Film crews, surveyors and industrial operators need to lift cameras, scanners and cargo that small drones can't carry. They drive to the site, and often one person sets up alone. The product is a folding heavy-lift electric quadcopter, sold from a catalogue without batteries or payload.

It flies on two 12-cell packs that customers already own: 44.4 V, 16 Ah, 225 × 165 × 90 mm and 4.5 kg each. Existing payloads clamp to two 12 mm round rails, 150 mm apart. Light cameras use a 40 mm dovetail slide with 60° flanks at the front, and need 24 V, 3 A and data there. Cameras must not pick up rotor vibration. The aircraft works outdoors, in light rain too, and lands on unprepared ground.

The maker is a small aircraft builder with a machine shop. It can't lay up or cut carbon laminate, and its deburring tumbler takes only small pieces.

| Need | Target or limit |
|---|---|
| Yearly volume | 300 |
| Payload, in all | 15 kg |
| Of this, on the front mount | up to 1.5 kg |
| Full thrust against take-off weight | at least 1.5 |
| Hover with full payload | at least 10 min |
| Mass without packs | at most 15 kg |
| Span over the turning rotors | at most 2.5 m |
| Folded footprint | at most 1.0 × 1.0 m |
| Opening and locking the arms | one person, no tools, 1 min |
| Landing gear | comes off without tools |
| Clear height under the payload rails | at least 350 mm |
| Landing at full load, level ground | 2 g |
| Protection | IP43 |

## Design

**What has to be lifted**

I start with the worst take-off: 15 kg of payload, 9 kg of packs and an airframe that I allow 14.2 kg. That is 38.2 kg, or 375 N, so each rotor holds 94 N in hover. The thrust target asks for 141 N per rotor; I design for 157 N.

Hover time sets the rotor's diameter. An 840 mm disc has 0.554 m², so the ideal hover power is 94 × √(94 / (2 × 1.225 × 0.554)) = 782 W per rotor. With 65% rotor and 85% electrical efficiency, four need about 5.7 kW. The packs hold 1.42 kWh; 80% of that gives about 12 minutes. Power goes with the inverse of diameter, so 600 mm rotors would give under 9 minutes. Going up to 950 mm with the same tip gap needs 1,098 mm between centres, and the span becomes 1,553 + 950 = 2,503 mm, just over the limit. At 840 mm the closest centres are 988 mm apart, the tips clear by 148 mm and the span is 2.25 m.

**One ring for four arms**

Fixed arms can't meet the 1 m footprint, so each boom turns 90° on an upright hinge and lies along a chassis wall. The chassis becomes a pinwheel: each boom leaves its own corner and folds along the next wall.

Four hinges with a latch each would work, but a forgotten latch lets a boom swing in flight. I join all four booms by links to one ring on the deck. Turning it 54° moves every boom through 90°. Two sprung latches hold it open, and four acetal guides carry it and act as its end stops.

The latch load comes from yaw. A motor's peak torque is 10.8 N m. I also lean the motors 3° to alternate sides, which adds 157 × sin 3° × 0.69 m = 5.7 N m of yaw per rotor at full thrust. About its hinge, a boom then sees 10.8 + 8.2 N × 0.464 m = 14.6 N m. The link acts at 94 mm, so it carries 155 N. Two booms of one hand put about 52 N m on the ring, or 130 N on each latch at 0.2 m radius. The latch lip is undercut 4°, so this pull draws it in. The links are 12 × 4 mm 7075 and buckle at about 600 N over 273 mm; at 2 mm thick they would buckle at 75 N.

**Hinges and chassis**

Full lift bends each hinge by 157 × 0.464 = 73 N m. The hinge is a fork on two short 8 mm pins, which leaves its middle free for the wires. The bush centres are 33.6 mm apart, so each pin takes 2.2 kN. That is 23 MPa on the bronze, and about 255 MPa of bending where the pin leaves the block, hence hardened pins.

A single chassis plate would take this moment in bending. A 100 mm strip at 100 MPa would have to be 6.6 mm thick, about 3.1 kg over the 408 mm square, with no room inside. Two plates 52 mm apart take it as push and pull: 2.5 mm above and 1.5 mm below, under 1.9 kg even before the windows. Carbon laminate is out of reach here, so plates, ring and links are laser-cut 7075. The plates and ring don't fit the tumbler; their edges are chamfered 0.3 mm instead. Hinge blocks, root sleeves and motor clamps are sawn from extruded profile and milled.

Carbon tubes are bought cut and drilled. The 38 × 35 mm boom sees only about 36 MPa at the sleeve's end. The same tube in aluminium would add 0.4 kg per aircraft.

**Rotor and drive**

Full thrust needs about 2.6 kW at the shaft. At an estimated 3,500 rpm that is 7.1 N m; the motor gives 8.3 N m at 100 A. It can therefore drive the rotor directly, without gears. I buy the frameless stator and magnet ring, and turn the base and bell. Two 6001 bearings carry the shaft.

In forward flight the advancing blade lifts more. A rigid two-bladed hub would send that into the boom twice a turn, so the yoke rocks on a cross pin, 4.7° each way, between rubber bumpers. The blades fold back over the booms. A blade of about 0.1 kg with its centre 0.18 m out pulls 0.1 × 0.18 × 367² = 2.4 kN at full thrust. A hardened sleeve takes this in both ears of the hub, so the bolt only sets the folding friction.

At 1,200 blades of each hand a year, moulding in glass-filled nylon pays for two tools. Side walls and pod covers are moulded too. Masts and isolator frames, at 300 to 600 a year, are sintered from nylon powder without tools.

**Packs above, payload below**

The packs lie on rubber pads on an aluminium tray over the deck, each in a bay 236 mm long and 169 mm wide, with eyes and pins for two straps over each; the straps are sold apart. Payload hangs below on carbon rails of 12 × 8 mm. With 75 N at the end of one rail, 122 mm beyond its hanger, the stress is 67 MPa, and twice that, 134 MPa, in a 2 g landing. At the front, twelve rubber ring dampers carry the dovetail.

Each side has one splayed leg and one skid: two joints to undo, where two legs a side would have four. Cam levers clamp the 25 × 21 mm tube at both ends, and a sprung catch holds it if a lever opens. A 2 g landing puts 375 N on each leg. At the socket's mouth its lever is 148 mm, so the tube takes 55.5 N m and about 72 MPa there, before the rise round the catch's hole.

**Current, heat and rain**

Packs feed two copper bus bars through anti-spark sockets. From there an 8 AWG pair and a data lead pass through each hinge's axis to the drive in the pod under the motor. Heat pads take the switches' loss into the grooved pod, in the rotor's wash. Controller and radio sit on the bottom plate, which spreads their heat. A vacuum-formed cover on a foam gasket keeps rain off the electronics.

**Building and servicing it**

Blocks, leg sockets, hangers and electronics go on the bottom plate, then the weather cover and walls. The deck, built aside with ring and tray trusses, closes the box. Booms come complete with motors and wires; they are pinned and linked. Tray, masts and payload mount follow. The power lugs are screwed on through the belly opening before its hatch shuts. Legs come next, and balanced rotor heads last. A rotor head comes off by four M4 screws, reached by a key through its own plate and yoke.

**Check against the brief**

- Volume, 300 a year: processes chosen for it; capacity not costed.
- Payload 15 kg, with 1.5 kg at the front: rails sized for it; proof load to be tested.
- Thrust ratio: 4 × 157 / 375 = 1.7 by calculation; rotor thrust to be tested.
- Hover: about 12 min estimated; to be tested.
- Mass: rated at 14.2 kg. The pieces, with aluminium plates and glass-filled blades, come to 13.4 kg; the wires add about 0.8 kg, of which 6.2 m of 8 AWG leads at 0.1 kg/m are 0.6 kg. That is under 15 kg; to be weighed.
- Span: met, 2.25 m against 2.5 m.
- Folded footprint: met, about 0.81 × 0.80 m with the legs on, where 1.0 × 1.0 m is allowed.
- Arms open and locked in 1 min: two latches, no tools; time to be tested.
- Landing gear off without tools: met, by levers and catches.
- Clear height: met, 397 mm under the rail hangers and 382 mm under the knob of the front mount's plunger; at least 350 mm is asked for.
- 2 g landing: to be tested, above all at the catch's hole and in the skids beside their fittings, where 187 N at 277 mm gives about 112 MPa.
- Unprepared ground: not shown. On a side slope one skid lands first and its leg takes more than half the load; its strength and the slope at which the aircraft tips are to be worked out, then tested.
- IP43: to be tested.
- 24 V, 3 A and data at the front: socket and supply are rated for it, but the supply's 3 A fuse leaves no margin. It needs a higher rating, still to be worked out, and the socket has to be matched to customers' cameras.
- Interfaces for packs and rails: met in size; the plugs on customers' packs are still to be matched to the sockets. At the slide's own nominal 40 mm the dovetail's groove could bind, so it is 0.2 mm wider and the side screw takes up the play; the fit on customers' slides is to be tested. Vibration at the camera: to be tested on the front mount, missed on the rails. Only the front mount has dampers, so the rail hangers need captive rubber mounts for heavier cameras, their stiffness to be worked out.

Some weak spots stay open. The hinge pins lever against ears only 3.3 mm thick, which need a proof load. Screws that clamp carbon booms and rails take only 0.4 N m (M3) or 0.6 N m (M4), so they rely on threadlocker; their grip after long vibration is to be tested. Boom feeds have no fuses of their own; the drives limit current, and only the packs' main fuses cover a chafed wire. Each feed needs its own fuse at the bus bar, one that carries the drive's 130 A peak but blows before the wire burns; its rating and its room among leads 12 mm apart are to be worked out. The blade roots need a fatigue test. With four rotors, losing one drive means losing the aircraft. Its fall can kill, so it needs a parachute that stops the rotors and opens by itself. Only 0.8 kg is left for it, the rail mounts and the feed fuses together, at a thrust ratio of 1.6. Its size and place, and whether that weight is enough, are to be worked out; its lowest working height is to be tested.

The model that follows has no rail mounts, feed fuses or parachute yet. All three hold up release, as do the front supply's larger fuse and the tests still open, among them a shorted feed and a parachute drop.

design.py (build123d, millimetres) builds the pieces and their assembly, and ends with product, the parts list, where each made piece names the folder of its shop programs. Its other words: bodies: what moves as one, the first standing still; joins: how the copies of a body hold; joints: a tree, each at 0 in the pose drawn; stops: copies that meet at the end of a range; loops: pins that close a linkage; springs: their two ends; cables: drawn only; order: each copy with the way it comes from, and how far; show: about six seconds of the product at work; bends: pressed aside as the other moves; carries: the load of its use; yearly: how many are made in a year; spec: the ratings, loads, sizes and flows of such a product; drives: what moves each axis; tools: tool points with their payload; balances: it walks, flies, swims or balances. Part 1 of 4:

FILE: design.py
"""Folding heavy-lift quadcopter: pinwheel chassis, four booms on one fold ring, rocking rotor hubs, skid gear."""

import functools
import math

from build123d import *


def sin(angle):
    return math.sin(math.radians(angle))


def cos(angle):
    return math.cos(math.radians(angle))


def tan(angle):
    return math.tan(math.radians(angle))


def polar(radius, angle):
    return (radius * cos(angle), radius * sin(angle))


def turned(point, angle):
    return (point[0] * cos(angle) - point[1] * sin(angle), point[0] * sin(angle) + point[1] * cos(angle))


def bearing_to(start, end):
    return math.degrees(math.atan2(end[1] - start[1], end[0] - start[0]))


def grid(xs, ys):
    return [(x, y) for x in xs for y in ys]


def moved(points, by):
    return [(x + by[0], y + by[1]) for x, y in points]


def both(value):
    return (-value, value)


# ---- Fasteners (ISO metric coarse; clearance holes to ISO 273). Screws and studs without a lock nut go in with medium threadlocker.
# The screws that clamp the carbon booms and rails are tightened to 0.4 N m (M3) or 0.6 N m (M4), and no more.
PITCH = {3: 0.5, 4: 0.7, 5: 0.8}
CLEAR = {3: 3.4, 4: 4.5, 5: 5.5}
LEAD_IN = 0.5
EDGE_BREAK = 0.3  # chassis plates and fold ring are chamfered so much on both faces, which the solids leave out
INSERT_D, INSERT_L = 4, 4
DRAFT = 1

# ---- Chassis. Its sizes are those of the front left quarter, whose boom points to -y.
CHASSIS_TURN = -30.5  # the pinwheel against the skids
QUARTERS = (0, 90, 180, 270)
TOP_T, BOTTOM_T = 2.5, 1.5
FLOOR_Z, PLATE_GAP = 446, 52
BELLY_Z, ROOF_Z = FLOOR_Z - BOTTOM_T, FLOOR_Z + PLATE_GAP
DECK_Z = ROOF_Z + TOP_T
HINGE_Z = FLOOR_Z + PLATE_GAP / 2
HALF_WIDTH, ARC_R = 204, 208
FLAT_X = -math.sqrt(ARC_R**2 - HALF_WIDTH**2)
HINGE, EAR_R, CORNER_Y = (-170, -225), 12, -212
NOTCH = (-114, -math.sqrt(ARC_R**2 - 114**2))
TRUSS_ANGLE, TRUSS_FOOT_R, TRUSS_SCREWS_R = 233, 236, (36, 134)
TRUSS_FOOT = polar(TRUSS_FOOT_R, TRUSS_ANGLE)
BLOCK_SCREWS = [(-194, -139), (-196, -190), (-132, -156)]
EDGE_STANDOFFS, INNER_STANDOFF = [(50, -195), (-50, -193)], (0, -95)
STANDOFFS = [*EDGE_STANDOFFS, INNER_STANDOFF]
STANDOFF_D, STANDOFF_THREAD = 8, 12
SPOKES = [(270, 10), (270 - CHASSIS_TURN, 8), (TRUSS_ANGLE, 22)]  # angle, width
DECK_BANDS = [(42, 128), (143, 186)]  # the two rings of windows
CROSS_RIB_R, CROSS_RIB_W, WINDOW_R = 98, 8, 3.5
CORNER_SLOTS, CORNER_SLOT_SIZE = [(-170, -157), (-170, -180)], (40, 12)
CORNER_WINDOW = [(-193, -72), (-193, -131), (-157, -131)]

# ---- Hinge
HINGE_OFFSET, BOOM_TOE = 6, 0.7  # the tube passes beside its hinge, and turns in to the motor
HINGE_PIN_D, HINGE_PIN_L, HINGE_PIN_SEAT = 8, 24, 5  # ISO 8734
CLEVIS = [(-211, 45.4), (-201.5, 36)]  # how far back, how wide
BLOCK_WALL, WIRE_WINDOW, BLOCK_RELIEF, BLOCK_POCKET_W = 3, 28, 30, 63
REST, REST_T, REST_SEAT, NOTCH_WINDOW = [(155, 50), (155, 22), (187, 39), (187, 50)], 4, 0.8, (-124, 20)  # the rubber rest for the next boom; the window by the side wall
CAP_SCREWS, CAP_T, CAP_BOSS_D, CAP_BOSS_H, CAP_RIB = [(-22, 18), (22, 18)], 3, 14, 7, (3, 5)
BUSH_D, BUSH_L, BUSH_FLANGE_D, BUSH_FLANGE_T, BUSH_SEAT = 10, 6, 14, 5.6, 17

# ---- Side walls, bays and masts
WALL_T, WALL_END_X, WALL_PLAY = 2.5, 153, 0.2
WALL_SCREWS_Z, WALL_SCREW_X, WALL_TAB_X, WALL_TAB_Y, WALL_SEAT_Y = (7, 45), 147.5, -109, -169, -175
BAYS_X, BAY_SIZE, BAY_CHAMFER, BAY_OPENING, BAY_SCREW_X = (4, 96), (90, 35), 8, (62, 25), 37.5
COVER_T, GASKET_T, GASKET_SET, BOSS_D, BOSS_L = 1.5, 1, 0.7, 7, 6
BORDER_H, BORDER_X, BORDER_TIPS, MAST_BOSS_H = 0.8, (-34, 135), (-60, 149), 2.5  # the raised border round the bays ends in two points
CAMERA_X, CAMERA_LENS_D = 8, 12
MAST, MAST_D, MAST_H, MAST_DROP, MAST_BORE, MAST_FLANGE_T = (-87, -198), 20, 102, 3, 5, 3
MAST_SCREWS, MAST_WIRE = [(-71, 9), (-71, 38), (-103, 37)], (-85, 22)
SMA_D, SMA_SEAT_D, SMA_SEAT_L = 6.35, 8, 8  # SMA bulkhead jack, 1/4-36 UNS
COVER_R, COVER_TOP_R, COVER_H, COVER_SHOULDER, COVER_WALL = 183, 150, 46, (179, 33), 1.2  # the weather cover
COVER_TOP = PLATE_GAP - 0.05
FOAM_T, FOAM_SET = 3, 2  # the foam under its rim and on the hatch, free and squeezed
COVER_BOSS, COVER_BOSSES_R, COVER_BOSS_ANGLES = (9, 4.5), 139, (13, 46, 70)  # the top plate presses it down by these, next to its stiff shoulder
STANDOFF_HOLE, SERVICE_D, SERVICE_L, SERVICE_ANGLE = 12, 12, 10, 271  # the service socket lies behind the plain bay cover in front
GROMMET_Z, BOOM_HOLE, LEAD_HOLE, BOOM_HOLE_ANGLE, ANTENNA_HOLE_ANGLE, CAMERA_HOLE_ANGLE = 17, 20, 8, 225, 245, 300
BOOM_WIRES, THIN_LEADS = [(2, -4, 6), (2, 4, 6), (-5, 0, 2.5)], [(0, -1.3, 1.4), (0, 1.3, 1.4)]  # place in the grommet, diameter

# ---- Fold ring, links and latches
RING_RI, RING_RO, RING_T, RING_Z, RING_TAB = 154, 174, 3, 508, 4
RING_TOP = RING_Z + RING_T
RING_POST_R, RING_POST_ANGLE, CRANK, FOLD = 182, 285, 118, 90  # folded, the booms lie along the side walls
RING_POST = polar(RING_POST_R, RING_POST_ANGLE)
BOOM_POST, FOLDED_POST = moved([polar(CRANK, BOOM_TOE - 90 + fold) for fold in (0, FOLD)], HINGE)
LINK_L, LINK_W, LINK_T = math.dist(RING_POST, BOOM_POST), 12, 4
FOLDED_R = math.hypot(*FOLDED_POST)
RING_TURN = bearing_to((0, 0), FOLDED_POST) % 360 - RING_POST_ANGLE + math.degrees(math.acos((FOLDED_R**2 + RING_POST_R**2 - LINK_L**2) / (2 * FOLDED_R * RING_POST_R)))
POST_STUD, POST_COLLAR_D, POST_COLLAR_H, POST_FLATS, POST_D, POST_H = 9.5, 9, 3, 7, 5, 10  # the stud stands two pitches out of its lock nut
CLIP_GROOVE_D, CLIP_T = 4, 0.7  # DIN 6799
EYE_T, EYE_HUB_D, EYE_LOBE_R, EYE_SCREWS = 4, 8, 4.5, [polar(8.5, a) for a in (0, 120, 240)]
LINK_Z = RING_TOP + POST_COLLAR_H + EYE_T
GUIDE_W, GUIDE_R, GUIDE_TAIL_T, GUIDE_HEAD_R, GUIDE_LIP_R, GUIDE_H = 26, (119, 166), 4, 143, 162, 14
GUIDE_SCREWS, GUIDE_PLAY = [(125, 0), (137, -8), (137, 8)], 0.3
LATCH_R, LATCH_ANGLE, LATCH_SWEEP, LATCH_W, LATCH_Z, LATCH_H, LATCH_OPEN = 186, 206, 23, 9, 503.6, 13.6, 13
LATCH_HEAD, LATCH_PLAY, LATCH_SLEEVE_D, LATCH_FOOT = 12, 0.1, 6, (21, 4)  # the foot, which meets the ring's edge: degrees along the handle, radius
LATCH_WINDOWS_X, LATCH_WINDOW_W = (23, 38, 53), 12
HOOK_BACK, HOOK_LIP, HOOK_UNDERCUT, HOOK_NOSE, KEEPER_PLAY = 8, 4, 4, (15, -14), 0.3  # the ring's pull draws the undercut lip in
SPRING_X, SPRING_Z, SPRING_D, SPRING_WIRE, SPRING_COILS, SPRING_L, SPRING_FREE = -20, 504.9, 6, 0.9, 12, 21, 26  # under the ring; 5 N at the handle, shut
SPRING_BOSS, SEAT_SIZE, SEAT_SCREW_X = (4, 3), (18, 7, 6), 6
LATCH_PIVOT = polar(LATCH_R, LATCH_ANGLE)
KEEPER, KEEPER_D, KEEPER_H = turned(EDGE_STANDOFFS[0], 270), 6.5, 7.7

# ---- Battery tray: two packs of about 225 x 165
TRUSS_W, TRUSS_SLOT, TRUSS_SEAT_H, RAIL_SEAT_H, TRUSS_TOE_T, CENTRE_SCREW_R = 12, 7, 37, 39, 4, 48
TRUSS_SIDE = [(30, 0), (142, 0), (142, 28, 4), (206, 28, 6), (229, 0), (243, 0), (243, 4), (209, RAIL_SEAT_H, 6), (170, RAIL_SEAT_H, 6), (164, 35, 6),
              (136, 35, 6), (118, 24, 8), (84, 24, 8), (60, TRUSS_SEAT_H, 6), (43, TRUSS_SEAT_H), (43, TRUSS_TOE_T, 2.2), (30, TRUSS_TOE_T)]
TRUSS_WINDOWS = [[(55, 4), (55, 35), (73, 4)], [(62, 31), (77, 4), (87, 19)], [(83, 4), (94, 21), (106, 4)], [(99, 21), (111, 4), (122, 21)], [(116, 4), (129, 25), (129, 4)]]
TRAY_X, TRAY_L, TRAY_W, TRAY_T, FENCE_H, FENCE_T = 171, 260, 26, 4, 17, 2.5
TRAY_SEAT_R = TRAY_X / cos(TRUSS_ANGLE + CHASSIS_TURN - 180)
RAIL_SCREWS_R, STRUT_SCREW_Y = [TRAY_SEAT_R + r for r in both(4.5)], -108
RAIL_SCREWS = moved([polar(r, TRUSS_ANGLE + CHASSIS_TURN - 180) for r in RAIL_SCREWS_R], (-TRAY_X, 0)) + [(0, STRUT_SCREW_Y)]
PAD_SIZE, PAD_PITCH, STRAP_PIN_Y, PACK_BAY = (18, 16, 4), 36, 81, 236  # the pads stand 1.8 above the screws' heads
TRAY_PADS_Y = [PAD_PITCH * (k - 2.5) for k in range(6)]
CENTRE_SIZE, CENTRE_T, CENTRE_PADS, CENTRE_FIN_H = 70, 6, grid(both(23), both(20)), 16
CENTRE_SCREWS = [polar(CENTRE_SCREW_R, TRUSS_ANGLE + CHASSIS_TURN + q) for q in QUARTERS]
FIN_X, STRAP_W, STRAP_Y, STRAP_EYE_H = 10, 26, 17, 12  # each pack has a fin with two eyes for 25 mm straps
STRUT_FOOT, STRUT_T = (144, -129), 10
STRUT_REACH = math.dist(STRUT_FOOT, (TRAY_X, STRUT_SCREW_Y))

# ---- Boom: x along it from the hinge
DIHEDRAL, BOOM_D, BOOM_BORE, BOOM_START, MOTOR_X = 5, 38, 35, 11, 466
SLEEVE_D, SLEEVE_BORE, SLEEVE_END, SLIT = 42, 22, 124, 1.5
SLEEVE_BANDS, BAND_W, SLEEVE_WINDOW_H = (15.5, 64, 118.5), 11, 30
SLEEVE_LUG_Y, SLEEVE_LUG_H, FORK_R, FORK_SHOULDER, SPINE_W = -26, 13, 11, 7, 10
SPINE_H, SPINE_FOOT, SPINE_BLEND, FORK_NOTCH = 29.5, 114, 3, (30, 18)
MOTOR_ROLL, MOTOR_SET_BACK = 3, 3  # the motors lean to alternate sides, and stand 2 degrees inward

# ---- Pod and motor: x along the boom from the motor's axis, z from the boom's axis
CLAMP_D, CLAMP_X, BOOM_END, SADDLE_W = 42, (-34, 43), 33.5, 38
CLAMP_LUG_W, CLAMP_LUG_Z, CLAMP_LUG_END, CLAMP_SCREWS_X, CLAMP_SCREW_Z = 16, -32, 31, (-27, -2, 23), -26.5
CLAMP_SLOTS_X, CLAMP_HOLES_X, LIGHT_SCREW_X = (-16, 24), (-2, 11), 39
WIRE_SLOT_X, WIRE_SLOT = 24, (16, 22)
KEY_PIN_D, KEY_PIN_L = 3, 4  # these pins key tube to sleeve and clamp, and each leg's collar to its spigot
BOOM_L, BUSHING_T = MOTOR_X + BOOM_END - BOOM_START, BOOM_START - FORK_SHOULDER
POD_X, POD_W, POD_Z, POD_WALL, POD_R, POD_SKIRT = (-77, 41.5), 58, (23, 41), 2, 4, 5
POD_SCREWS = grid((-26, 6), both(14))
MOTOR_POSTS, MOTOR_POST_D, MOTOR_Z = grid(both(20), both(25)), 7.5, 52
POD_COVER_SCREWS, POD_COVER_T = grid((-66, 37), both(24.5)), 2
HOOD_X, HOOD_W, HOOD_H, HOOD_SLOPE = (-75, -47), 40, 12, 10
GROOVE_W, GROOVE_DEPTH, GROOVE_PITCH, GROOVE_ANGLE = 1.6, 0.7, 8, 20
DRIVE_Z, DRIVE_SCREWS, LEDGE_Y, BOARD_T = 28, grid((-44, 0), both(21.5)), 17.5, 1.6
PHASE_X, PHASE_SOCKET, PHASE_PLUG_H, PHASE_PIN, PHASE_TAIL = -55.5, (9, 34, 18.5), 6, (5, 6), (4, 2.5)  # the motor's plug, in a window of the hood
PHASE_PADS = grid((PHASE_X,), (-11.5, 0, 11.5))
DRIVE_PADS, DATA_PADS, LIGHT_PADS = grid((WIRE_SLOT_X + 4.5,), both(7.5)), (WIRE_SLOT_X + 2.5, 0), (WIRE_SLOT_X + 6, 0)
HEAT_RIB_X, HEAT_SHELF_X, HEAT_PAD, HEAT_PAD_SET = -45, -68, (10, 34, 1), 0.8  # under the tabs of the low-side and the high-side switches
MOTOR_D, MOTOR_TOP, RING_BOTTOM, BELL_Z, BELL_T = 104, 95, 62, 89, 1.5
BASE_D, BASE_T, STATOR_BORE, STATOR_D, STATOR_Z, SLOTS, POLES = 74, 9, 60, 94, (66, 82), 36, 42
YOKE_BORE, MAGNET_BORE, AIR_R, AIR_W, AIR_DEPTH = 99, 95, 22, 11, 23
SHAFT_D, BEARING_D, BEARING_W, BEARINGS_Z, BEARING_SHOULDER = 12, 28, 8, (56, 74), 24  # bearing 6001
SHAFT_HEAD_D, SHAFT_HEAD_T, RETAINER_T, BELL_BOSS_D, BELL_HUB_Z = 16, 2, 3, 10, 86
PILOT_H, SHAFT_HOLLOW, BEARING_FLOAT = 2.5, (8, 24), 0.1  # the head stands proud of the bell as the hub's pilot
LIGHT_PLUG_L, LIGHT_CAP_L, LIGHT_CAP_BORE, LIGHT_FACE_T = 9, 14, 32, 4
LENS_W, LENS_R, LENS_H, LENS_T = 31, 7, 9, 1.5
LIGHT_BOARD_W, LIGHT_SCREWS, LIGHT_WIRE, LIGHT_WIRE_HOLE = 25, [(-8, -8), (8, 8)], (6, -6), 7

# ---- Rotor: x along the rocking axis, z as for the motor
ROTOR_D, PIVOT_R, ROCK_SKEW, ROCK_Z = 840, 43, 55, 133
PEDESTAL_SCREWS, PEDESTAL_BASE_T, COLUMN, COLUMN_TOP, HORN, BUMPER_Z = [polar(16, q + 45) for q in QUARTERS], 4, (22, 14), 140, (11, 6), 152
KEY_WAY_D = 4.5  # the hex key reaches those screws through plate and yoke
YOKE_W, YOKE_Z, YOKE_EAR_T, YOKE_ROOM, YOKE_MOUTH = 38, (121, 142), 5, (28, 24), 16
HUB_PLATE_T, HUB_SCREWS, HUB_EAR_R, HUB_LUG = 4, grid(both(15), both(15)), 11, (12, 4, 16)
ROCK_PIN_D, ROCK_PIN_L, ROCK_BUSH_D, ROCK_FLANGE_D, ROCK_FLANGE_T = 6, 40.2, 9, 13, 1
BUMPER_D, BUMPER_BORE, BUMPER_PIN_D, BUMPER_PIN_L, BUMPER_SQUEEZE = 10, 2.8, 3, 16, 0.3
ROCK = math.degrees(math.acos(COLUMN[1] / 2 / math.hypot(YOKE_MOUTH / 2, ROCK_Z - YOKE_Z[0])) - math.atan2(ROCK_Z - YOKE_Z[0], YOKE_MOUTH / 2))
ROOT_D, ROOT_T, WASHER_T, BLADE_SLEEVE_D, CUFF, CUFF_FLARE = 27, 12, 2, 8, (30, 9), 2.5
BLADE_Z, BLADE_L, BLADE_EDGE = YOKE_Z[0] + YOKE_EAR_T + WASHER_T + ROOT_T / 2, ROTOR_D / 2 - PIVOT_R, 0.8
BLADE_ROWS = [  # from the pivot; leading and trailing edge, their heights; thickness. The outer rows lie on the 230 mm pitch. It arches a little, so that its own pull takes bending off the root.
    (-6, 3, -7, 0, 0, 5), (6, 8, -10, 0, 0, 6), (18, 14, -14, 0.5, -0.5, 6), (32, 21, -23, 3, -5, 6), (47, 26, -37, 4, -13, 6.4), (62, 28, -47, 4.5, -18.5, 6), (80, 28, -51, 5, -20, 5.6),
    (100, 27, -49, 5, -17, 5.4), (157, 24, -40, 4, -9, 4.9), (257, 19, -27, 2, -4, 3.6), (340, 14, -18, 0, -3, 2.4), (BLADE_L, 12, -15, -1, -3.4, 1.8)]
TAIL, TAIL_PITCH, TAIL_FLANK, TAIL_RAMP = [(33, -0.5, 10.5), (52, 0, 9.5)], 12, 25, (35, 8)  # the cuff's underside runs out on a ramp: where it starts, its slope
ROOT_SLOT_W, ROOT_SLOT_R, ROOT_SLOT_BEND, ROOT_SLOT_SWEEP, ROOT_FLOOR, ROOT_RUN_OUT = 1.7, 8.8, 65, 20, 4.5, (39, 64)  # narrow slots along the pull keep the root free of voids
BLADE_STOPS, STOP_POST_D, BLADE_FOLD = grid(both(21), both(20)), 6, 96  # the posts that end the fold, and where they end it
BLADE_NIP = 0.3  # each sleeve stands in both ears and takes the pull; it ends so much short, so that the lock nut only sets the friction
ROTOR_ANGLES, BLADE_ANGLES = (63.5, 88.5, -94.5, -91.5), ((9, -1), (0, 1.5), (-2, 2.5), (2, -0.5))

# ---- Landing gear: sizes of the left side
SKID_X, SKID_STAGGER, SKID_D, SKID_L, SPLAY, RAKE, LEG_D = -388, -19, 22, 716, 20, 6.5, 25
SKID_CAP_D, SKID_CAP_L, SKID_CAP_END = 32, 34, 4
SKID_Z, LEG_PLATE_T = SKID_CAP_D / 2, 4
LEG_RISE = (sin(SPLAY) * cos(RAKE), -sin(RAKE), cos(SPLAY) * cos(RAKE))
LEG_REACH, LEG_LEAN, LEG_BEARING = (BELLY_Z - LEG_PLATE_T - SKID_Z) / LEG_RISE[2], math.degrees(math.acos(LEG_RISE[2])), bearing_to((0, 0), LEG_RISE)
LEG_TOP = (SKID_X + LEG_REACH * LEG_RISE[0], SKID_STAGGER + LEG_REACH * LEG_RISE[1])
TEE_D, TEE_L, TEE_H, TEE_BLEND, SPIGOT_D, LEG_DEPTH = 27, 104, 55, 8, 29, 35  # tee and socket are equally deep, so that the tube fits either way round
SOCKET_W, SOCKET_CORNER, SOCKET_SHOULDER, SOCKET_END, SOCKET_SCREWS = (34, 38), 3, 15, 42, grid((-13,), both(13)) + grid((4,), both(15))
TEE_SEAT, SOCKET_SEAT = TEE_H - LEG_DEPTH, SOCKET_END - LEG_DEPTH
LEG_L = LEG_REACH - SOCKET_SEAT - TEE_SEAT
LEG_PLATE_SCREWS = [BLOCK_SCREWS[0], BLOCK_SCREWS[1], TRUSS_FOOT, BLOCK_SCREWS[2]]  # in the chassis
COLLAR_D, COLLAR_H, COLLAR_LUG, DRAW_X, SPIGOT_SLIT, MILLED_SLIT = 33, 13, (23.5, 18), 19, 17, 2.6
CAM_R, CAM_THROW, CAM_ANGLE, BARREL_D, LEVER_T, LEVER_OPEN = 6, 1, 80, 7, 4, 195  # the cam shuts 10 degrees past its centre
CAM_WASHER_T = 0.8  # brass, softer than the cam, so that it takes the wear
CAM = (DRAW_X, -COLLAR_LUG[1] / 2 - CAM_WASHER_T - CAM_R - CAM_THROW * sin(CAM_ANGLE))
CATCH_R, CATCH_ANGLE, CATCH_T, CATCH_W, CATCH_PLAY = 19.5, 105, 4, 3, 0.1  # the safety catch beside each cam lever
CATCH_PIVOT, CATCH_SLEEVE_D, TOOTH_ANGLE, TOOTH_W, TOOTH_HOLE = polar(CATCH_R, CATCH_ANGLE), 5, 50, 2.5, 6
CATCH_SEAT_R, CATCH_SEAT_ANGLE, CATCH_SPRING, CATCH_SQUEEZE = 20.5, 133, 5, 0.4
CATCH_POSTS, HEEL_ANGLE, TOOTH_DEPTH, TOOTH_LEAD, COLLAR_PIN_ANGLE = [(66, 84), (122, 158)], 74, 1.2, 1.5, 135  # on the collar: its stops and its spring's seat
NUB_R, NUB_ANGLE, NUB_D = 20.2, 150, 4
NUB_REACH = math.dist(CATCH_PIVOT, polar(NUB_R, NUB_ANGLE))
NUB_SHUT, NUB_OPEN = [math.degrees(math.acos((CATCH_R**2 + NUB_REACH**2 - r**2) / (2 * CATCH_R * NUB_REACH))) for r in (NUB_R, (COLLAR_D + NUB_D) / 2)]
CATCH_OPEN = NUB_SHUT - NUB_OPEN

# ---- Payload rails and isolator
RAIL_D, RAIL_L, RAIL_X, RAIL_Z = 12, 494, 75, 413  # 12 mm payload rails
HANGERS, HANGER_T, HANGER_SCREW_X = grid(both(RAIL_X), both(120)), 10, 12
HANGER_SCREWS = [(x + dx, y) for x, y in HANGERS for dx in both(HANGER_SCREW_X)]
ISOLATOR_Y, ISOLATOR_R, FRAME_T, FRAME_W, DOME_H = -205, 49, 3, 9, 10
DAMPER_D, DAMPER_BORE, DAMPER_T, DAMPER_H, DAMPER_X, STUD_D, BARB_D = 26, 16, 5, 26, 13.5, 3.4, 4.8
DAMPERS = [(turned((x, -ISOLATOR_R), a), a) for a in range(0, 360, 60) for x in both(DAMPER_X)]
RAIL_CLAMP_T, RAIL_CLAMP_SCREWS, LOBE, LOBE_R, LOBE_TOP = 16, grid((-11.5,), both(4)), (12, 7.2), 5.5, 9  # the lower lobe holds a barrel nut
DOVETAIL_SIZE, DOVETAIL_W, DOVETAIL_DEPTH, DOVETAIL_ANGLE, DOVETAIL_SCREWS = (52, 50, 13.3), 40, 6.8, 60, grid(both(12), (-17, 10))
DOVETAIL_END, DOVETAIL_CORNER, DOVETAIL_ROOF, DOVETAIL_PLAY = 17, 6.1, 6.5, 0.2  # the groove is open to the front only, and wider than the slide by its play
PLUNGER_Y, PLUNGER_L, PLUNGER_PIN, PLUNGER_KNOB = -4, 14, (3, 3), (12, 8)  # its sprung pin drops into a hole of the payload's slide
BUS_SOCKET, BUS_SOCKET_TAIL, BUS_SOCKET_SCREWS = (18, 4), (28, 16), grid(both(5), (21,))

# ---- Electronics
POWER_BOARD, POWER_SCREWS, POWER_POST_H = (150, 100), grid(both(70), both(44)), 40  # it faces down, to the hatch
HATCH_OPENING, HATCH_LAND, HATCH_T, HATCH_SPACER_D = (126, 106), 13, 1.2, 6  # it comes out between the payload rails
HATCH_TURN, HATCH_SCREWS = -90, grid(both(40), both(60)) + grid(both(70), both(30))
BUS_BAR, BUS_LAND, BUS_BARS_Y, BUS_HOLES_X = (96, 12, 5), (96, 14), (14, 34), (-42, -30, -8, 8, 30, 42)
LUG_T, LUG_REACH, LUG_H, NUT_PLATE_THREAD = 1.5, 9, 8, 4.5
OUTLETS = grid((-40, 0, 40), (-42,))  # on the power board: radio, payload, flight controller
CONTROLLER, CONTROLLER_SIZE, CONTROLLER_SCREWS = (135, 0), (52, 90, 26), grid(both(19), both(38))
RADIO, RADIO_SIZE, RADIO_SCREWS = (-132, 0), (46, 70, 18), grid(both(17), both(29))
PORT, PORT_PITCH, PORTS_Z = (4, 11, 7), 14, (7, 18)  # their keyed sockets face the hatch
CONTROLLER_PORTS, RADIO_PORTS = grid([PORT_PITCH * (k - 2.5) for k in range(6)], PORTS_Z), grid([PORT_PITCH * (k - 1.5) for k in range(4)], PORTS_Z[:1])
PLUG_R, PLUG_D, PLUG_HOLE, PLUG_Z, PLUG_SCREW_X, PLUG_POLE_X = 135, 22, 25, (-13, 3, 4), 19, 5
PLUG_ANGLES = [q - CHASSIS_TURN for q in QUARTERS[1::2]]  # in the deck, one behind the packs and one before them
PLUGS = [polar(PLUG_R, a) for a in PLUG_ANGLES]
PLUG_SCREWS = [turned((PLUG_R, x), a) for a in PLUG_ANGLES for x in both(PLUG_SCREW_X)]
PAYLOAD_WIRE, PAYLOAD_HOLE, PAYLOAD_LEADS = (10, -168.5), 12, [(-1.7, 0, 4), (2.4, 0, 2.5)]

UP, DOWN = (Align.CENTER, Align.CENTER, Align.MIN), (Align.CENTER, Align.CENTER, Align.MAX)
SIDE = Plane.XZ  # x across, z up, seen from -y


# ---- Features that many pieces share
def level(z):
    return Plane.XY.offset(z)


def under(z):
    """A face that looks down; y runs the other way on it."""
    return Plane((0, 0, z), x_dir=(1, 0, 0), z_dir=(0, 0, -1))


def flipped(points):
    return [(x, -y) for x, y in points]


def outline(corners, radius=0):
    """A polygon; each corner is rounded by its third number, or else by radius."""
    with BuildSketch() as sketch:
        ring = [c[:2] for c in corners]
        clockwise = sum(a[0] * b[1] - a[1] * b[0] for a, b in zip(ring, ring[1:] + ring[:1])) < 0
        Polygon(*(ring[::-1] if clockwise else ring), align=None)
        for corner in corners:
            if size := corner[2] if len(corner) > 2 else radius:
                fillet(sketch.vertices().sort_by_distance((*corner[:2], 0))[0], size)
    return sketch.sketch


def belt(*wheels):
    """The outline round circles (x, y, radius), taken anticlockwise."""
    runs = []
    for a, b in zip(wheels, wheels[1:] + wheels[:1]):
        out = bearing_to(a, b) - math.degrees(math.acos((a[2] - b[2]) / math.dist(a[:2], b[:2])))
        runs.append((Vector(*a[:2]) + polar(a[2], out), Vector(*b[:2]) + polar(b[2], out)))
    with BuildSketch() as sketch:
        with BuildLine():
            for (start, end), (onward, _) in zip(runs, runs[1:] + runs[:1]):
                Line(start, end)
                TangentArc(end, onward, tangent=end - start)
        make_face()
    return sketch.sketch


def softened(windows, radius):
    """The same windows with the corners that a cutter of that radius leaves."""
    cores = [face.outer_wire().offset_2d(-radius) for face in windows.faces()]
    faces = [Face(core.offset_2d(radius)) for core in cores]
    return [face if face.normal_at().Z > 0 else -face for face in faces]


def blended(sketch, radius):
    """The same outline with its inside corners rounded."""
    face = sketch.face()
    probe = lambda v: sum(face.is_inside(Vector(v) + polar(0.2, a)) for a in range(7, 360, 20))
    return face.fillet_2d(radius, [v for v in face.vertices() if probe(v) > 10])


def drill(plane, points, diameter, depth, lead=0):
    with Locations(plane), Locations(*points):
        Cylinder(diameter / 2, depth, align=DOWN, mode=Mode.SUBTRACT)
        if lead:
            Cone(diameter / 2, diameter / 2 + lead, lead, align=DOWN, mode=Mode.SUBTRACT)


def tap(plane, points, size, depth):
    """A blind thread, with the tap drill's run-out below it."""
    drill(plane, points, size, depth)
    drill(plane, points, size - PITCH[size], depth + 2 * PITCH[size])


def spin(profile):
    """Revolves a half section of (radius, z) about z."""
    revolve(SIDE * outline(profile), Axis.Z)


def around(points, turn=0):
    return [turned(p, q + turn) for q in QUARTERS for p in points]


# ---- Chassis
def ear_side(corner, side):
    """Where a straight edge from that corner meets the round ear of the hinge."""
    angle = bearing_to(HINGE, corner) + side * math.degrees(math.acos(EAR_R / math.dist(HINGE, corner)))
    return Vector(*HINGE) + polar(EAR_R, angle)


def plate_outline():
    corner = (-HALF_WIDTH, CORNER_Y)
    with BuildSketch() as sketch:
        with BuildLine():
            for q in QUARTERS:
                at = lambda p: turned(tuple(p)[:2], q)
                Line(at(corner), at(ear_side(corner, 1)))
                RadiusArc(at(ear_side(corner, 1)), at(ear_side(NOTCH, -1)), -EAR_R)
                Line(at(ear_side(NOTCH, -1)), at(NOTCH))
                RadiusArc(at(NOTCH), at((FLAT_X, -HALF_WIDTH)), -ARC_R)
                Line(at((FLAT_X, -HALF_WIDTH)), turned(corner, q + 90))
        make_face()
        fillet([sketch.vertices().sort_by_distance((*p, 0))[0] for p in around([NOTCH, corner])], WINDOW_R)
        for q in QUARTERS:
            with Locations(Rot(0, 0, q)):
                add(outline(CORNER_WINDOW, WINDOW_R), mode=Mode.SUBTRACT)
                with Locations(*CORNER_SLOTS):
                    RectangleRounded(*CORNER_SLOT_SIZE, WINDOW_R, mode=Mode.SUBTRACT)
    return sketch.sketch


def plate_holes(thickness):
    cap_screws = moved(CAP_SCREWS, HINGE)
    drill(level(thickness), around([*BLOCK_SCREWS, *STANDOFFS, *cap_screws, TRUSS_FOOT]), CLEAR[4], thickness)
    drill(level(thickness), around([HINGE]), HINGE_PIN_D + 0.2, thickness)


def make_top_plate():
    with BuildSketch() as windows:
        for inner, outer in DECK_BANDS[::-1]:
            Circle(outer)
            Circle(inner, mode=Mode.SUBTRACT)
        for angle, width in SPOKES:
            for q in QUARTERS[:2]:
                Rectangle(2 * ARC_R, width, rotation=angle + q, mode=Mode.SUBTRACT)
        with Locations(*around([INNER_STANDOFF])):
            Circle(STANDOFF_D - 1, mode=Mode.SUBTRACT)
        for q in (0, -90):
            with BuildLine() as rib:
                CenterArc((0, 0), CROSS_RIB_R, TRUSS_ANGLE + q, 270 - TRUSS_ANGLE)
            SlotArc(rib.wire(), CROSS_RIB_W, mode=Mode.SUBTRACT)
        with Locations(*PLUGS):  # seats of the battery sockets
            Circle(PLUG_D / 2 + 6, mode=Mode.SUBTRACT)
    top = level(TOP_T)
    with BuildPart() as plate:
        extrude(plate_outline(), TOP_T)
        extrude(softened(windows.sketch, WINDOW_R), TOP_T, mode=Mode.SUBTRACT)
        plate_holes(TOP_T)
        truss_screws = around([polar(r, TRUSS_ANGLE) for r in TRUSS_SCREWS_R])
        drill(top, [*truss_screws, *(turned(STRUT_FOOT, q - CHASSIS_TURN) for q in QUARTERS[::2])], CLEAR[4], TOP_T)
        drill(top, around(GUIDE_SCREWS) + PLUG_SCREWS, CLEAR[3], TOP_T)
        drill(top, PLUGS, PLUG_D + 0.5, TOP_T)
    return plate.part


def make_bottom_plate():
    """Controller and radio lie flat on it, and it spreads their heat to the rotors' wash."""
    square = lambda points: [turned(p, -CHASSIS_TURN) for p in points]
    top = level(BOTTOM_T)
    with BuildPart() as plate:
        extrude(plate_outline(), BOTTOM_T)
        plate_holes(BOTTOM_T)
        drill(top, square(HANGER_SCREWS), CLEAR[4], BOTTOM_T)
        drill(top, moved(CONTROLLER_SCREWS, CONTROLLER) + moved(RADIO_SCREWS, RADIO), CLEAR[3], BOTTOM_T)
        drill(top, square([PAYLOAD_WIRE]), PAYLOAD_HOLE, BOTTOM_T)
        with BuildSketch():  # the hatch
            RectangleRounded(*HATCH_OPENING, 6, rotation=HATCH_TURN - CHASSIS_TURN)
        extrude(amount=BOTTOM_T, mode=Mode.SUBTRACT)
        drill(top, square([turned(p, HATCH_TURN) for p in HATCH_SCREWS + POWER_SCREWS]), CLEAR[3], BOTTOM_T)
    return plate.part


def hatch_plan(grow):
    with BuildSketch() as plan:
        RectangleRounded(*[size + 2 * grow for size in HATCH_OPENING], 6 + grow)
    return plan.sketch


def make_hatch():
    with BuildPart() as hatch:
        extrude(hatch_plan(HATCH_LAND), HATCH_T)
        drill(level(HATCH_T), HATCH_SCREWS, CLEAR[3], HATCH_T)
    return hatch.part


def make_hatch_gasket():
    with BuildPart() as gasket:
        extrude(hatch_plan(HATCH_LAND), FOAM_T)
        extrude(hatch_plan(0), FOAM_T, mode=Mode.SUBTRACT)
        drill(level(FOAM_T), HATCH_SCREWS + POWER_SCREWS, HATCH_SPACER_D + 0.5, FOAM_T)
    return gasket.part


BLOCK_FLANK = Plane((-HALF_WIDTH, 0, 0), x_dir=(0, -1, 0), z_dir=(-1, 0, 0))


def make_hinge_block():
    outer, inner = -HALF_WIDTH, -HALF_WIDTH + WALL_T
    corner, back, boss = (outer, CORNER_Y), CLEVIS[1][0] + 4, 4.5
    (ax, ay), (bx, by), (cx, cy) = BLOCK_SCREWS
    with BuildPart() as block:
        with BuildSketch():
            add(outline([
                (inner, ay + boss + 1, 1), (inner, -WALL_END_X - WALL_PLAY), (outer, -WALL_END_X - WALL_PLAY), (*corner, WINDOW_R), tuple(ear_side(corner, 1))[:2],
                tuple(ear_side(NOTCH, -1))[:2], (NOTCH[0] - WALL_PLAY, NOTCH[1] - WALL_PLAY), (NOTCH[0] - WALL_PLAY, WALL_TAB_Y), (WALL_TAB_X + 5, WALL_TAB_Y, 1),
                (WALL_TAB_X + 5, WALL_TAB_Y + 7, 1), (-120, WALL_TAB_Y + 7, 3), (cx + 1, cy + 7, 4), (cx - 7, cy - 1, 4), (cx + 1, cy - 6, 3), (-116, -170, 3),
                (TRUSS_FOOT[0] + 9, TRUSS_FOOT[1] - 4, 2), (TRUSS_FOOT[0] + 1, TRUSS_FOOT[1] + 6, 3), (TRUSS_FOOT[0] - 6, TRUSS_FOOT[1] + 2, 3), (TRUSS_FOOT[0] - 6, back, 3),
                (bx + boss, back, 3), (bx + boss, by + boss, 4), (outer + BLOCK_WALL, by + boss, 2), (outer + BLOCK_WALL, -WALL_END_X - 4, 2),
                (ax + boss, -WALL_END_X + 1, 2), (ax + boss, ay + boss + 1, 4)]))
            with Locations(HINGE):
                Circle(EAR_R)
        extrude(amount=PLATE_GAP)
        for depth, gap in CLEVIS:
            with Locations((HINGE[0], depth, PLATE_GAP / 2)):
                Box(100, 40, gap, align=(Align.CENTER, Align.MAX, Align.CENTER), mode=Mode.SUBTRACT)
        with BuildSketch(SIDE.offset(-back)), Locations((HINGE[0], PLATE_GAP / 2)):
            RectangleRounded(WIRE_WINDOW + 8, WIRE_WINDOW, 6.5)
        extrude(amount=6, mode=Mode.SUBTRACT)
        extrude(BLOCK_FLANK * outline(REST, 3.2), -REST_SEAT, mode=Mode.SUBTRACT)
        with BuildSketch(SIDE.offset(-back)), Locations((NOTCH_WINDOW[0], PLATE_GAP / 2)):
            RectangleRounded(40, NOTCH_WINDOW[1], 9.2, align=(Align.MIN, Align.CENTER))
        extrude(amount=-50, mode=Mode.SUBTRACT)
        with Locations((ax, 1 - WALL_END_X, PLATE_GAP / 2), (-120, WALL_TAB_Y - 0.5, PLATE_GAP / 2)):  # lightened between the screws
            Box(50, 30, BLOCK_RELIEF, align=(Align.CENTER, Align.MIN, Align.CENTER), mode=Mode.SUBTRACT)
        with BuildSketch(SIDE.offset(-back)), Locations((outer + BLOCK_WALL + BLOCK_POCKET_W / 2, PLATE_GAP / 2)):
            RectangleRounded(BLOCK_POCKET_W, BLOCK_RELIEF, 9.2)
        extrude(amount=-50, mode=Mode.SUBTRACT)
        tap(BLOCK_FLANK.offset(outer - inner), grid((WALL_SCREW_X,), WALL_SCREWS_Z), 3, 7)
        drill(SIDE.offset(-WALL_TAB_Y), grid((WALL_TAB_X,), WALL_SCREWS_Z), 3, 7)
        cap_screws = moved(CAP_SCREWS, HINGE)
        for face, seen in ((level(PLATE_GAP), list), (under(0), flipped)):
            tap(face, seen([*BLOCK_SCREWS, TRUSS_FOOT]), 4, 12)
            drill(face, seen(cap_screws), 4, 9)
            drill(face, seen([HINGE]), HINGE_PIN_D + 0.03, 5, LEAD_IN)
    return block.part


def make_boom_rest():
    with BuildPart() as rest:
        extrude(offset(outline(REST, 3.2), -0.2, mode=Mode.PRIVATE), REST_T)
    return rest.part


def make_hinge_cap():
    (left, right), (rib_w, rib_h) = CAP_SCREWS, CAP_RIB
    with BuildPart() as cap:
        extrude(belt((0, 0, EAR_R - 2), (*right, 5), (*left, 5)), CAP_T)
        with BuildSketch():
            with Locations((0, left[1] / 2)):
                Rectangle(rib_w, left[1])
            with Locations((0, left[1] + 1)):
                SlotOverall(2 * right[0] - 12, rib_w)
        extrude(amount=rib_h)
        Cylinder(CAP_BOSS_D / 2, CAP_BOSS_H, align=UP)
        drill(under(0), [(0, 0)], HINGE_PIN_D - 0.03, HINGE_PIN_SEAT - 0.5, LEAD_IN)
        drill(under(0), [(0, 0)], HINGE_PIN_D - 0.2, HINGE_PIN_SEAT)
        drill(level(CAP_BOSS_H), [(0, 0)], HINGE_PIN_D - 2.5, CAP_BOSS_H)  # the shoulder keeps the pin in
        drill(level(CAP_T), CAP_SCREWS, CLEAR[4], CAP_T)
    return cap.part


def flanged_bush(bore, diameter, length, flange_d, flange_t):
    """Half section of a bush whose flange stands on z = 0."""
    edge = 0.3
    return [(bore / 2, -length), (diameter / 2 - edge, -length), (diameter / 2, edge - length), (diameter / 2, 0), (flange_d / 2, 0), (flange_d / 2, flange_t),
            (bore / 2 + edge, flange_t), (bore / 2, flange_t - edge)]


HINGE_BUSH = flanged_bush(HINGE_PIN_D + 0.08, BUSH_D + 0.04, BUSH_L, BUSH_FLANGE_D, BUSH_FLANGE_T)  # greased; the press closes its bore by 0.025


def make_hinge_bush():
    with BuildPart() as bush:
        spin(HINGE_BUSH)
    return bush.part


def make_standoff():
    with BuildPart() as standoff:
        Cylinder(STANDOFF_D / 2, PLATE_GAP, align=UP)
        for face in (level(PLATE_GAP), under(0)):
            tap(face, [(0, 0)], 4, STANDOFF_THREAD)
    return standoff.part


def arc_y(x, radius=ARC_R):
    return -math.sqrt(radius**2 - x**2)


def behind_wall(inset, reach=0):
    """The plan of all that lies behind the side wall's outer face, by inset."""
    start, radius, flat = NOTCH[0] - reach, ARC_R - inset, -HALF_WIDTH + inset
    with BuildSketch() as sketch:
        with BuildLine():
            knee = (-math.sqrt(radius**2 - flat**2), flat)
            RadiusArc((start, arc_y(start, radius)), knee, -radius)
            Polyline(knee, (WALL_END_X + reach, flat), (WALL_END_X + reach, -120), (start, -120), (start, arc_y(start, radius)))
        make_face()
    return sketch.sketch


BAY_SCREWS = [(bay + x, PLATE_GAP / 2) for bay in BAYS_X for x in both(BAY_SCREW_X)]
WALL_INSERTS = [(x, -HALF_WIDTH - GASKET_SET, z) for x, z in BAY_SCREWS] + [(x, arc_y(x) - MAST_BOSS_H, z) for x, z in MAST_SCREWS]


def bay_border(grow):
    (start, end), (left, right), middle, half = BORDER_X, BORDER_TIPS, PLATE_GAP / 2, BAY_SIZE[1] / 2 + 1 + grow
    return outline([(left - grow, middle), (start - grow / 4, middle - half), (end + grow / 4, middle - half), (right + grow / 2, middle), (end + grow / 4, middle + half), (start - grow / 4, middle + half)])


def mast_bosses(grow):
    """The cones round the mast's inserts, outside the wall."""
    with BuildPart() as cones:
        for x, y, z in WALL_INSERTS[-len(MAST_SCREWS) :]:
            with Locations(SIDE.offset(-y)), Locations((x, z)):
                Cone(BOSS_D / 2 + 2 + grow, BOSS_D / 2 + grow, 8, rotation=(0, 0, 90), align=DOWN)
        extrude(behind_wall(WALL_T / 2), PLATE_GAP, mode=Mode.SUBTRACT)
    return cones.part

def make_side_wall():
    middle, height = PLATE_GAP / 2, PLATE_GAP - 2 * WALL_PLAY
    with BuildPart() as wall:
        with BuildSketch(level(WALL_PLAY)):
            add(behind_wall(0))
            add(behind_wall(WALL_T, 1), mode=Mode.SUBTRACT)
        extrude(amount=height)
        with BuildPart(mode=Mode.PRIVATE) as border:
            with BuildSketch(SIDE.offset(ARC_R)):
                add(bay_border(4))
                add(bay_border(0), mode=Mode.SUBTRACT)
            extrude(amount=-20)
            extrude(behind_wall(-BORDER_H), PLATE_GAP, mode=Mode.INTERSECT)
            extrude(behind_wall(WALL_T / 2), PLATE_GAP, mode=Mode.SUBTRACT)
        add(border.part)
        with Locations(SIDE.offset(HALF_WIDTH)), Locations(*BAY_SCREWS):  # pads that limit the gaskets' squeeze
            Cylinder(BOSS_D / 2, GASKET_SET, align=UP)
        bosses = [(x, -HALF_WIDTH - GASKET_SET + BOSS_L, z) for x, z in BAY_SCREWS] + [(WALL_TAB_X, WALL_TAB_Y, z) for z in WALL_SCREWS_Z]
        with BuildPart(mode=Mode.PRIVATE) as cones:
            for x, tip, z in bosses:
                with Locations(SIDE.offset(-tip)), Locations((x, z)):
                    Cone(BOSS_D / 2, BOSS_D / 2 + 12 * tan(DRAFT), 12, align=UP)
            extrude(behind_wall(WALL_T / 2), PLATE_GAP, mode=Mode.INTERSECT)
        add(cones.part)
        add(mast_bosses(0).solids())
        with BuildSketch(SIDE.offset(HALF_WIDTH)), Locations(*grid(BAYS_X, (middle,))):
            RectangleRounded(*BAY_OPENING, 4)
        extrude(amount=-WALL_T, mode=Mode.SUBTRACT)
        face = SIDE.offset(ARC_R)
        drill(face, [(x, z) for x, _, z in WALL_INSERTS], INSERT_D, 50)
        drill(face, grid((WALL_TAB_X, WALL_SCREW_X), WALL_SCREWS_Z), CLEAR[3], 50)
        drill(face, grid((WALL_TAB_X,), WALL_SCREWS_Z), 6.2, ARC_R + WALL_SEAT_Y)
        drill(face, [MAST_WIRE], 8, 50)
    return wall.part


def bay_outline():
    (x, y), cut = [size / 2 for size in BAY_SIZE], BAY_CHAMFER
    quarter = [(x, y - cut), (x - cut, y)]
    half = quarter + [(-a, b) for a, b in quarter[::-1]]
    return outline(half + [(-a, -b) for a, b in half], 2)


def bay_panel(thickness, hole=CLEAR[3]):
    with BuildPart() as panel:
        extrude(bay_outline(), thickness)
        drill(level(thickness), grid(both(BAY_SCREW_X), (0,)), hole, thickness)
    return panel.part


def make_bay_cover():
    return bay_panel(COVER_T)


def make_camera_cover():
    with BuildPart() as cover:
        add(bay_panel(COVER_T))
        drill(level(COVER_T), [(CAMERA_X, 0)], CAMERA_LENS_D + 0.3, COVER_T)
    return cover.part


def make_bay_gasket():
    with BuildPart() as gasket:
        add(bay_panel(GASKET_T, BOSS_D + 0.5))
        with BuildSketch():
            RectangleRounded(*BAY_OPENING, 4)
        extrude(amount=GASKET_T, mode=Mode.SUBTRACT)
    return gasket.part


COVER_BOSSES = around([polar(COVER_BOSSES_R, a) for a in COVER_BOSS_ANGLES])


def cover_dome(wall):
    """The weather cover, filled; with its wall, the room under it."""
    (radius, height), (foot, crown) = COVER_SHOULDER, COVER_BOSS
    with BuildPart() as boss:
        spin([(0, COVER_H - 3), (foot - wall, COVER_H - 3), (crown - 0.6 * wall, COVER_TOP - wall, 3.5 - wall), (0, COVER_TOP - wall)])
    with BuildPart() as dome:
        spin([(0, FOAM_SET), (COVER_R - wall, FOAM_SET), (radius - 0.9 * wall, height - 0.7 * wall, 6 - wall), (COVER_TOP_R - 0.2 * wall, COVER_H - wall, 6 - wall), (0, COVER_H - wall)])
        with Locations(*COVER_BOSSES):
            add(boss.part)
    return dome.part


SKIRT_LEAN = math.degrees(math.atan((COVER_R - COVER_SHOULDER[0]) / (COVER_SHOULDER[1] - FOAM_SET)))


def on_skirt(angle):
    """Where a grommet sits in the weather cover; z points out of it, x down."""
    return Rot(0, 0, angle) * Pos(COVER_R - (GROMMET_Z - FOAM_SET) * tan(SKIRT_LEAN), 0, GROMMET_Z) * Rot(0, 90 - SKIRT_LEAN, 0)


BOOM_GROMMETS = [on_skirt(BOOM_HOLE_ANGLE + q) for q in QUARTERS]
LEAD_GROMMETS = [on_skirt(ANTENNA_HOLE_ANGLE + q) for q in QUARTERS[1::2]] + [on_skirt(CAMERA_HOLE_ANGLE)]
SERVICE_SOCKET, LID_GROMMETS, PLUG_GROMMETS = on_skirt(SERVICE_ANGLE), [Pos(*p, COVER_H) for p in around([INNER_STANDOFF])], [Pos(*p, COVER_H) for p in PLUGS]
COVER_HOLES = [(place, size) for group, size in ((BOOM_GROMMETS, BOOM_HOLE), (LEAD_GROMMETS, LEAD_HOLE), ([SERVICE_SOCKET], SERVICE_D + 0.1), (LID_GROMMETS, STANDOFF_HOLE), (PLUG_GROMMETS, PLUG_HOLE))
               for place in group]


def make_weather_cover():
    with BuildPart() as cover:
        add(cover_dome(0))
        add(cover_dome(COVER_WALL), mode=Mode.SUBTRACT)
        for place, diameter in COVER_HOLES:
            drill(Plane(place).offset(1), [(0, 0)], diameter, COVER_WALL + 2)
    return cover.part


def make_cover_gasket():
    return tube(2 * COVER_R + 6, 2 * COVER_R - 10, FOAM_T)


def mast_seat(x):
    return arc_y(x, ARC_R + WALL_PLAY + MAST_FLANGE_T) - 2


def make_mast():
    (near_x, low), (_, high), (far_x, far_z) = MAST_SCREWS
    with BuildPart() as mast:
        with BuildSketch(SIDE.offset(ARC_R + 10)):
            add(outline([(MAST[0], low - 5), (near_x + 5, low - 5), (near_x + 5, high + 4), (far_x - 4, high + 4), (far_x - 4, far_z - 5), (MAST[0], far_z - 5)], 3))
        extrude(amount=-60)
        Cylinder(ARC_R + WALL_PLAY + MAST_FLANGE_T, PLATE_GAP, align=UP, mode=Mode.INTERSECT)
        for x, z in MAST_SCREWS:
            with Locations(SIDE.offset(-mast_seat(x))), Locations((x, z)):
                Cone(BOSS_D / 2 + 4, BOSS_D / 2 + 1.5, 8, align=DOWN)
        with BuildSketch(level(-MAST_DROP)), Locations(MAST):
            RegularPolygon(MAST_D / 2, 8, major_radius=False, rotation=22.5)
        extrude(amount=MAST_H)
        with Locations((0, 0, -MAST_DROP)):
            Cylinder(ARC_R, MAST_DROP + PLATE_GAP + TOP_T + WALL_PLAY, align=UP, mode=Mode.SUBTRACT)
        add(mast_bosses(0.3), mode=Mode.SUBTRACT)
        drill(SIDE.offset(ARC_R + 10), MAST_SCREWS, CLEAR[3], 50)
        drill(level(MAST_H - MAST_DROP), [MAST], MAST_BORE, MAST_H)
        drill(level(MAST_H - MAST_DROP), [MAST], SMA_SEAT_D + 0.1, SMA_SEAT_L, LEAD_IN)
        drill(under(-MAST_DROP), flipped([MAST]), SMA_SEAT_D + 0.1, SMA_SEAT_L, LEAD_IN)
        with BuildSketch(SIDE.offset(-MAST[1])), Locations((MAST[0] + 1, MAST_WIRE[1])):
            SlotOverall(24, 8, rotation=90)
        extrude(amount=-20, mode=Mode.SUBTRACT)
    return mast.part


# ---- Fold ring, links and latches
# The latch's x runs along the ring from its pivot, its y toward the ring's centre.
LATCH_PIN = turned((KEEPER[0] - LATCH_PIVOT[0], KEEPER[1] - LATCH_PIVOT[1]), -LATCH_ANGLE - 90)
LATCH_FORK = (RING_Z - LATCH_Z - LATCH_PLAY, RING_T + 2 * LATCH_PLAY)  # where it starts, its gap
SEAT_SCREWS = grid(both(SEAT_SCREW_X), (SEAT_SIZE[1] / 2,))
RING_SEAT_SCREWS = moved([turned(p, LATCH_ANGLE + 90) for p in moved(SEAT_SCREWS, (SPRING_X, SPRING_L))], LATCH_PIVOT)
RING_HOLES = [(around([RING_POST]), 4.1), (around([LATCH_PIVOT])[::2], LATCH_SLEEVE_D + 0.1), ([turned(p, q) for q in QUARTERS[::2] for p in RING_SEAT_SCREWS], CLEAR[3])]


def make_fold_ring():
    with BuildSketch() as plan:
        Circle(RING_RO)
        lugs = [(RING_POST_ANGLE + q, RING_POST_R, 9) for q in QUARTERS] + [(LATCH_ANGLE + q, LATCH_R, 6) for q in QUARTERS[::2]]
        for angle, radius, size in lugs:
            with Locations(Rot(0, 0, angle)):
                add(belt((radius, 0, size), (RING_RI, 0, size + 3)))
        Circle(RING_RI - RING_TAB, mode=Mode.SUBTRACT)
    with BuildSketch() as track:  # where each guide runs; its ends are the open and the folded stop
        Circle(RING_RI)
        Circle(RING_RI - 2 * RING_TAB, mode=Mode.SUBTRACT)
        add(outline([(0, GUIDE_W / 2), turned((0, -GUIDE_W / 2), -RING_TURN), turned((ARC_R, -GUIDE_W / 2), -RING_TURN), (ARC_R, GUIDE_W / 2)]), mode=Mode.INTERSECT)
    with BuildPart() as ring:
        extrude(blended(plan.sketch, WINDOW_R), RING_T)
        with BuildSketch():
            for q in QUARTERS:
                add(track.sketch, rotation=q)
        extrude(amount=RING_T, mode=Mode.SUBTRACT)
        for spots, diameter in RING_HOLES:
            drill(level(RING_T), spots, diameter, RING_T)
    return ring.part


def make_ring_guide():
    (tail, toe), half, seat = GUIDE_R, GUIDE_W / 2, RING_Z - DECK_Z
    with BuildPart() as guide:
        extrude(outline([(tail, -5, 4), (tail + 13, -half, 4), (toe, -half, 2), (toe, half, 2), (tail + 13, half, 4), (tail, 5, 4)]), GUIDE_H)
        with BuildSketch(level(GUIDE_TAIL_T)):
            Rectangle(2 * GUIDE_HEAD_R, 2 * GUIDE_W)
        extrude(amount=GUIDE_H, mode=Mode.SUBTRACT)
        with BuildSketch(level(seat)):
            Circle(2 * toe)
            Circle(RING_RI - GUIDE_PLAY, mode=Mode.SUBTRACT)
        extrude(amount=RING_T + GUIDE_PLAY, mode=Mode.SUBTRACT)
        with Locations((GUIDE_LIP_R, 0, seat)):
            Box(toe - tail, 2 * GUIDE_W, GUIDE_H, align=(Align.MIN, Align.CENTER, Align.MIN), mode=Mode.SUBTRACT)
        with Locations(*[(GUIDE_HEAD_R, y, GUIDE_H) for y in both(6)]):
            Box(2 * GUIDE_W, 7, 2, mode=Mode.SUBTRACT)
        drill(level(GUIDE_TAIL_T), GUIDE_SCREWS, CLEAR[3], GUIDE_TAIL_T)
    return guide.part


def eye_outline():
    return belt(*[(*p, EYE_LOBE_R) for p in EYE_SCREWS])


LINK_ENDS = (Location(), Pos(LINK_L, 0) * Rot(0, 0, 180))


def make_link():
    with BuildSketch() as plan:
        with Locations((LINK_L / 2, 0)):
            Rectangle(LINK_L, LINK_W)
        with Locations(*LINK_ENDS):
            add(eye_outline())
    with BuildPart() as link:
        extrude(blended(plan.sketch, 8), LINK_T)
        for end in LINK_ENDS:
            drill(Plane(end).offset(LINK_T), [(0, 0)], EYE_HUB_D + 0.1, LINK_T)
            drill(Plane(end).offset(LINK_T), EYE_SCREWS, 3.2, LINK_T)
    return link.part


def make_link_eye():
    with BuildPart() as eye:
        extrude(eye_outline(), EYE_T, dir=(0, 0, -1), taper=DRAFT)
        Cylinder(EYE_HUB_D / 2, LINK_T, align=UP)
        drill(under(-EYE_T), [(0, 0)], POST_D + 0.03, EYE_T + LINK_T, 0.3)
        drill(level(0), EYE_SCREWS, INSERT_D, EYE_T)
    return eye.part


CLIP_Z = POST_COLLAR_H + EYE_T + LINK_T + 0.1
POST_TOP = POST_COLLAR_H + POST_H
LINK_POST = [(0, -POST_STUD), (1.6, -POST_STUD), (2, 0.4 - POST_STUD), (2, -1.5), (1.5, -1.5), (1.5, 0), (POST_COLLAR_D / 2, 0), (POST_COLLAR_D / 2, POST_COLLAR_H), (POST_D / 2 - 0.02, POST_COLLAR_H),
             (POST_D / 2 - 0.02, CLIP_Z), (CLIP_GROOVE_D / 2, CLIP_Z), (CLIP_GROOVE_D / 2, CLIP_Z + CLIP_T + 0.1), (POST_D / 2 - 0.02, CLIP_Z + CLIP_T + 0.1),
             (POST_D / 2 - 0.02, POST_TOP - 0.3), (POST_D / 2 - 0.32, POST_TOP), (0, POST_TOP)]


def make_link_post():
    with BuildPart() as post:
        spin(LINK_POST)
        Box(POST_FLATS, 2 * POST_COLLAR_D, 4 * POST_H, mode=Mode.INTERSECT)
    return post.part


def latch_plan():
    """Handle and hook. The keeper pushes the hook aside by its nose as the booms open, and the spring snaps it shut."""
    reach, throat, (foot_angle, foot_r) = math.hypot(*LATCH_PIN), KEEPER_D / 2 + KEEPER_PLAY, LATCH_FOOT
    flank = lambda y: (reach + throat - y * tan(HOOK_UNDERCUT), y)
    with BuildSketch() as handle:
        with BuildLine() as spine:
            CenterArc((0, LATCH_R), LATCH_R, -90, LATCH_SWEEP)
        SlotArc(spine.wire(), LATCH_W)
        Circle(6)
        with Locations(Vector(0, LATCH_R) + polar(RING_RO + foot_r + 0.02, foot_angle - 90)):
            Circle(foot_r)
    with BuildSketch() as hook:
        with Locations(Rot(0, 0, bearing_to((0, 0), LATCH_PIN))):
            add(outline([(0, 3.5), (0, -3.5), (reach - 8.4, -3.5, 6), (reach - 1.5, -HOOK_BACK, 5), (reach + HOOK_NOSE[0], HOOK_NOSE[1], 1), (flank(HOOK_LIP)[0] + 2, HOOK_LIP, 1), (*flank(HOOK_LIP), 0.5),
                         (*flank(-throat), 2.1), (reach - throat, -throat, 2.1), (reach - throat, 3.5, 2)]))
        add(outline([(SPRING_X - 4, 0, 0.5), (SPRING_X - 4, -6), (0, -3), (0, 0)]))  # the spring's seat
    return blended(handle.sketch, 2.1), blended(hook.sketch, 2.1)


def make_latch():
    (jaw, gap), (handle, hook), (boss_d, boss_h) = LATCH_FORK, latch_plan(), SPRING_BOSS
    with BuildPart() as latch:
        extrude(handle, LATCH_H)
        with Locations((14, 0, LATCH_HEAD)):
            Box(40, 30, LATCH_H, align=(Align.MAX, Align.CENTER, Align.MIN), mode=Mode.SUBTRACT)
        extrude(hook, jaw)
        with BuildSketch(SIDE), Locations((SPRING_X, SPRING_Z - LATCH_Z)):
            Circle(boss_d / 2)
        extrude(amount=-boss_h)
        split(bisect_by=Plane.XY)
        with Locations((14, 0, jaw)):
            Box(40, 30, gap, align=(Align.MAX, Align.CENTER, Align.MIN), mode=Mode.SUBTRACT)
        with BuildSketch(SIDE), Locations(*grid(LATCH_WINDOWS_X, (LATCH_H / 2,))):
            RectangleRounded(LATCH_WINDOW_W, LATCH_H - 6, 2.2)
        extrude(amount=30, both=True, mode=Mode.SUBTRACT)
        drill(level(LATCH_H), [(0, 0)], 4.1, LATCH_H - jaw)
        drill(level(jaw), [(0, 0)], 4, jaw)
    return latch.part


def make_latch_sleeve():  # the pivot screw tightens on it and leaves the ring free
    return tube(LATCH_SLEEVE_D, 4.1, LATCH_FORK[1] - 0.03)


def make_latch_spring():
    return tube(SPRING_D, SPRING_D - 2 * SPRING_WIRE, SPRING_L)


def make_spring_seat():
    (width, depth, height), (boss_d, boss_h) = SEAT_SIZE, SPRING_BOSS
    with BuildPart() as seat:
        with BuildSketch(), Locations((0, depth / 2)):
            RectangleRounded(width, depth, 2)
        extrude(amount=-height)
        with BuildSketch(SIDE), Locations((0, SPRING_Z - RING_Z)):
            Circle(boss_d / 2)
        extrude(amount=boss_h)
        drill(level(0), SEAT_SCREWS, 3, height)
    return seat.part


def tube(diameter, bore, length):
    with BuildPart() as part:
        Cylinder(diameter / 2, length, align=UP)
        Cylinder(bore / 2, length, align=UP, mode=Mode.SUBTRACT)
    return part.part
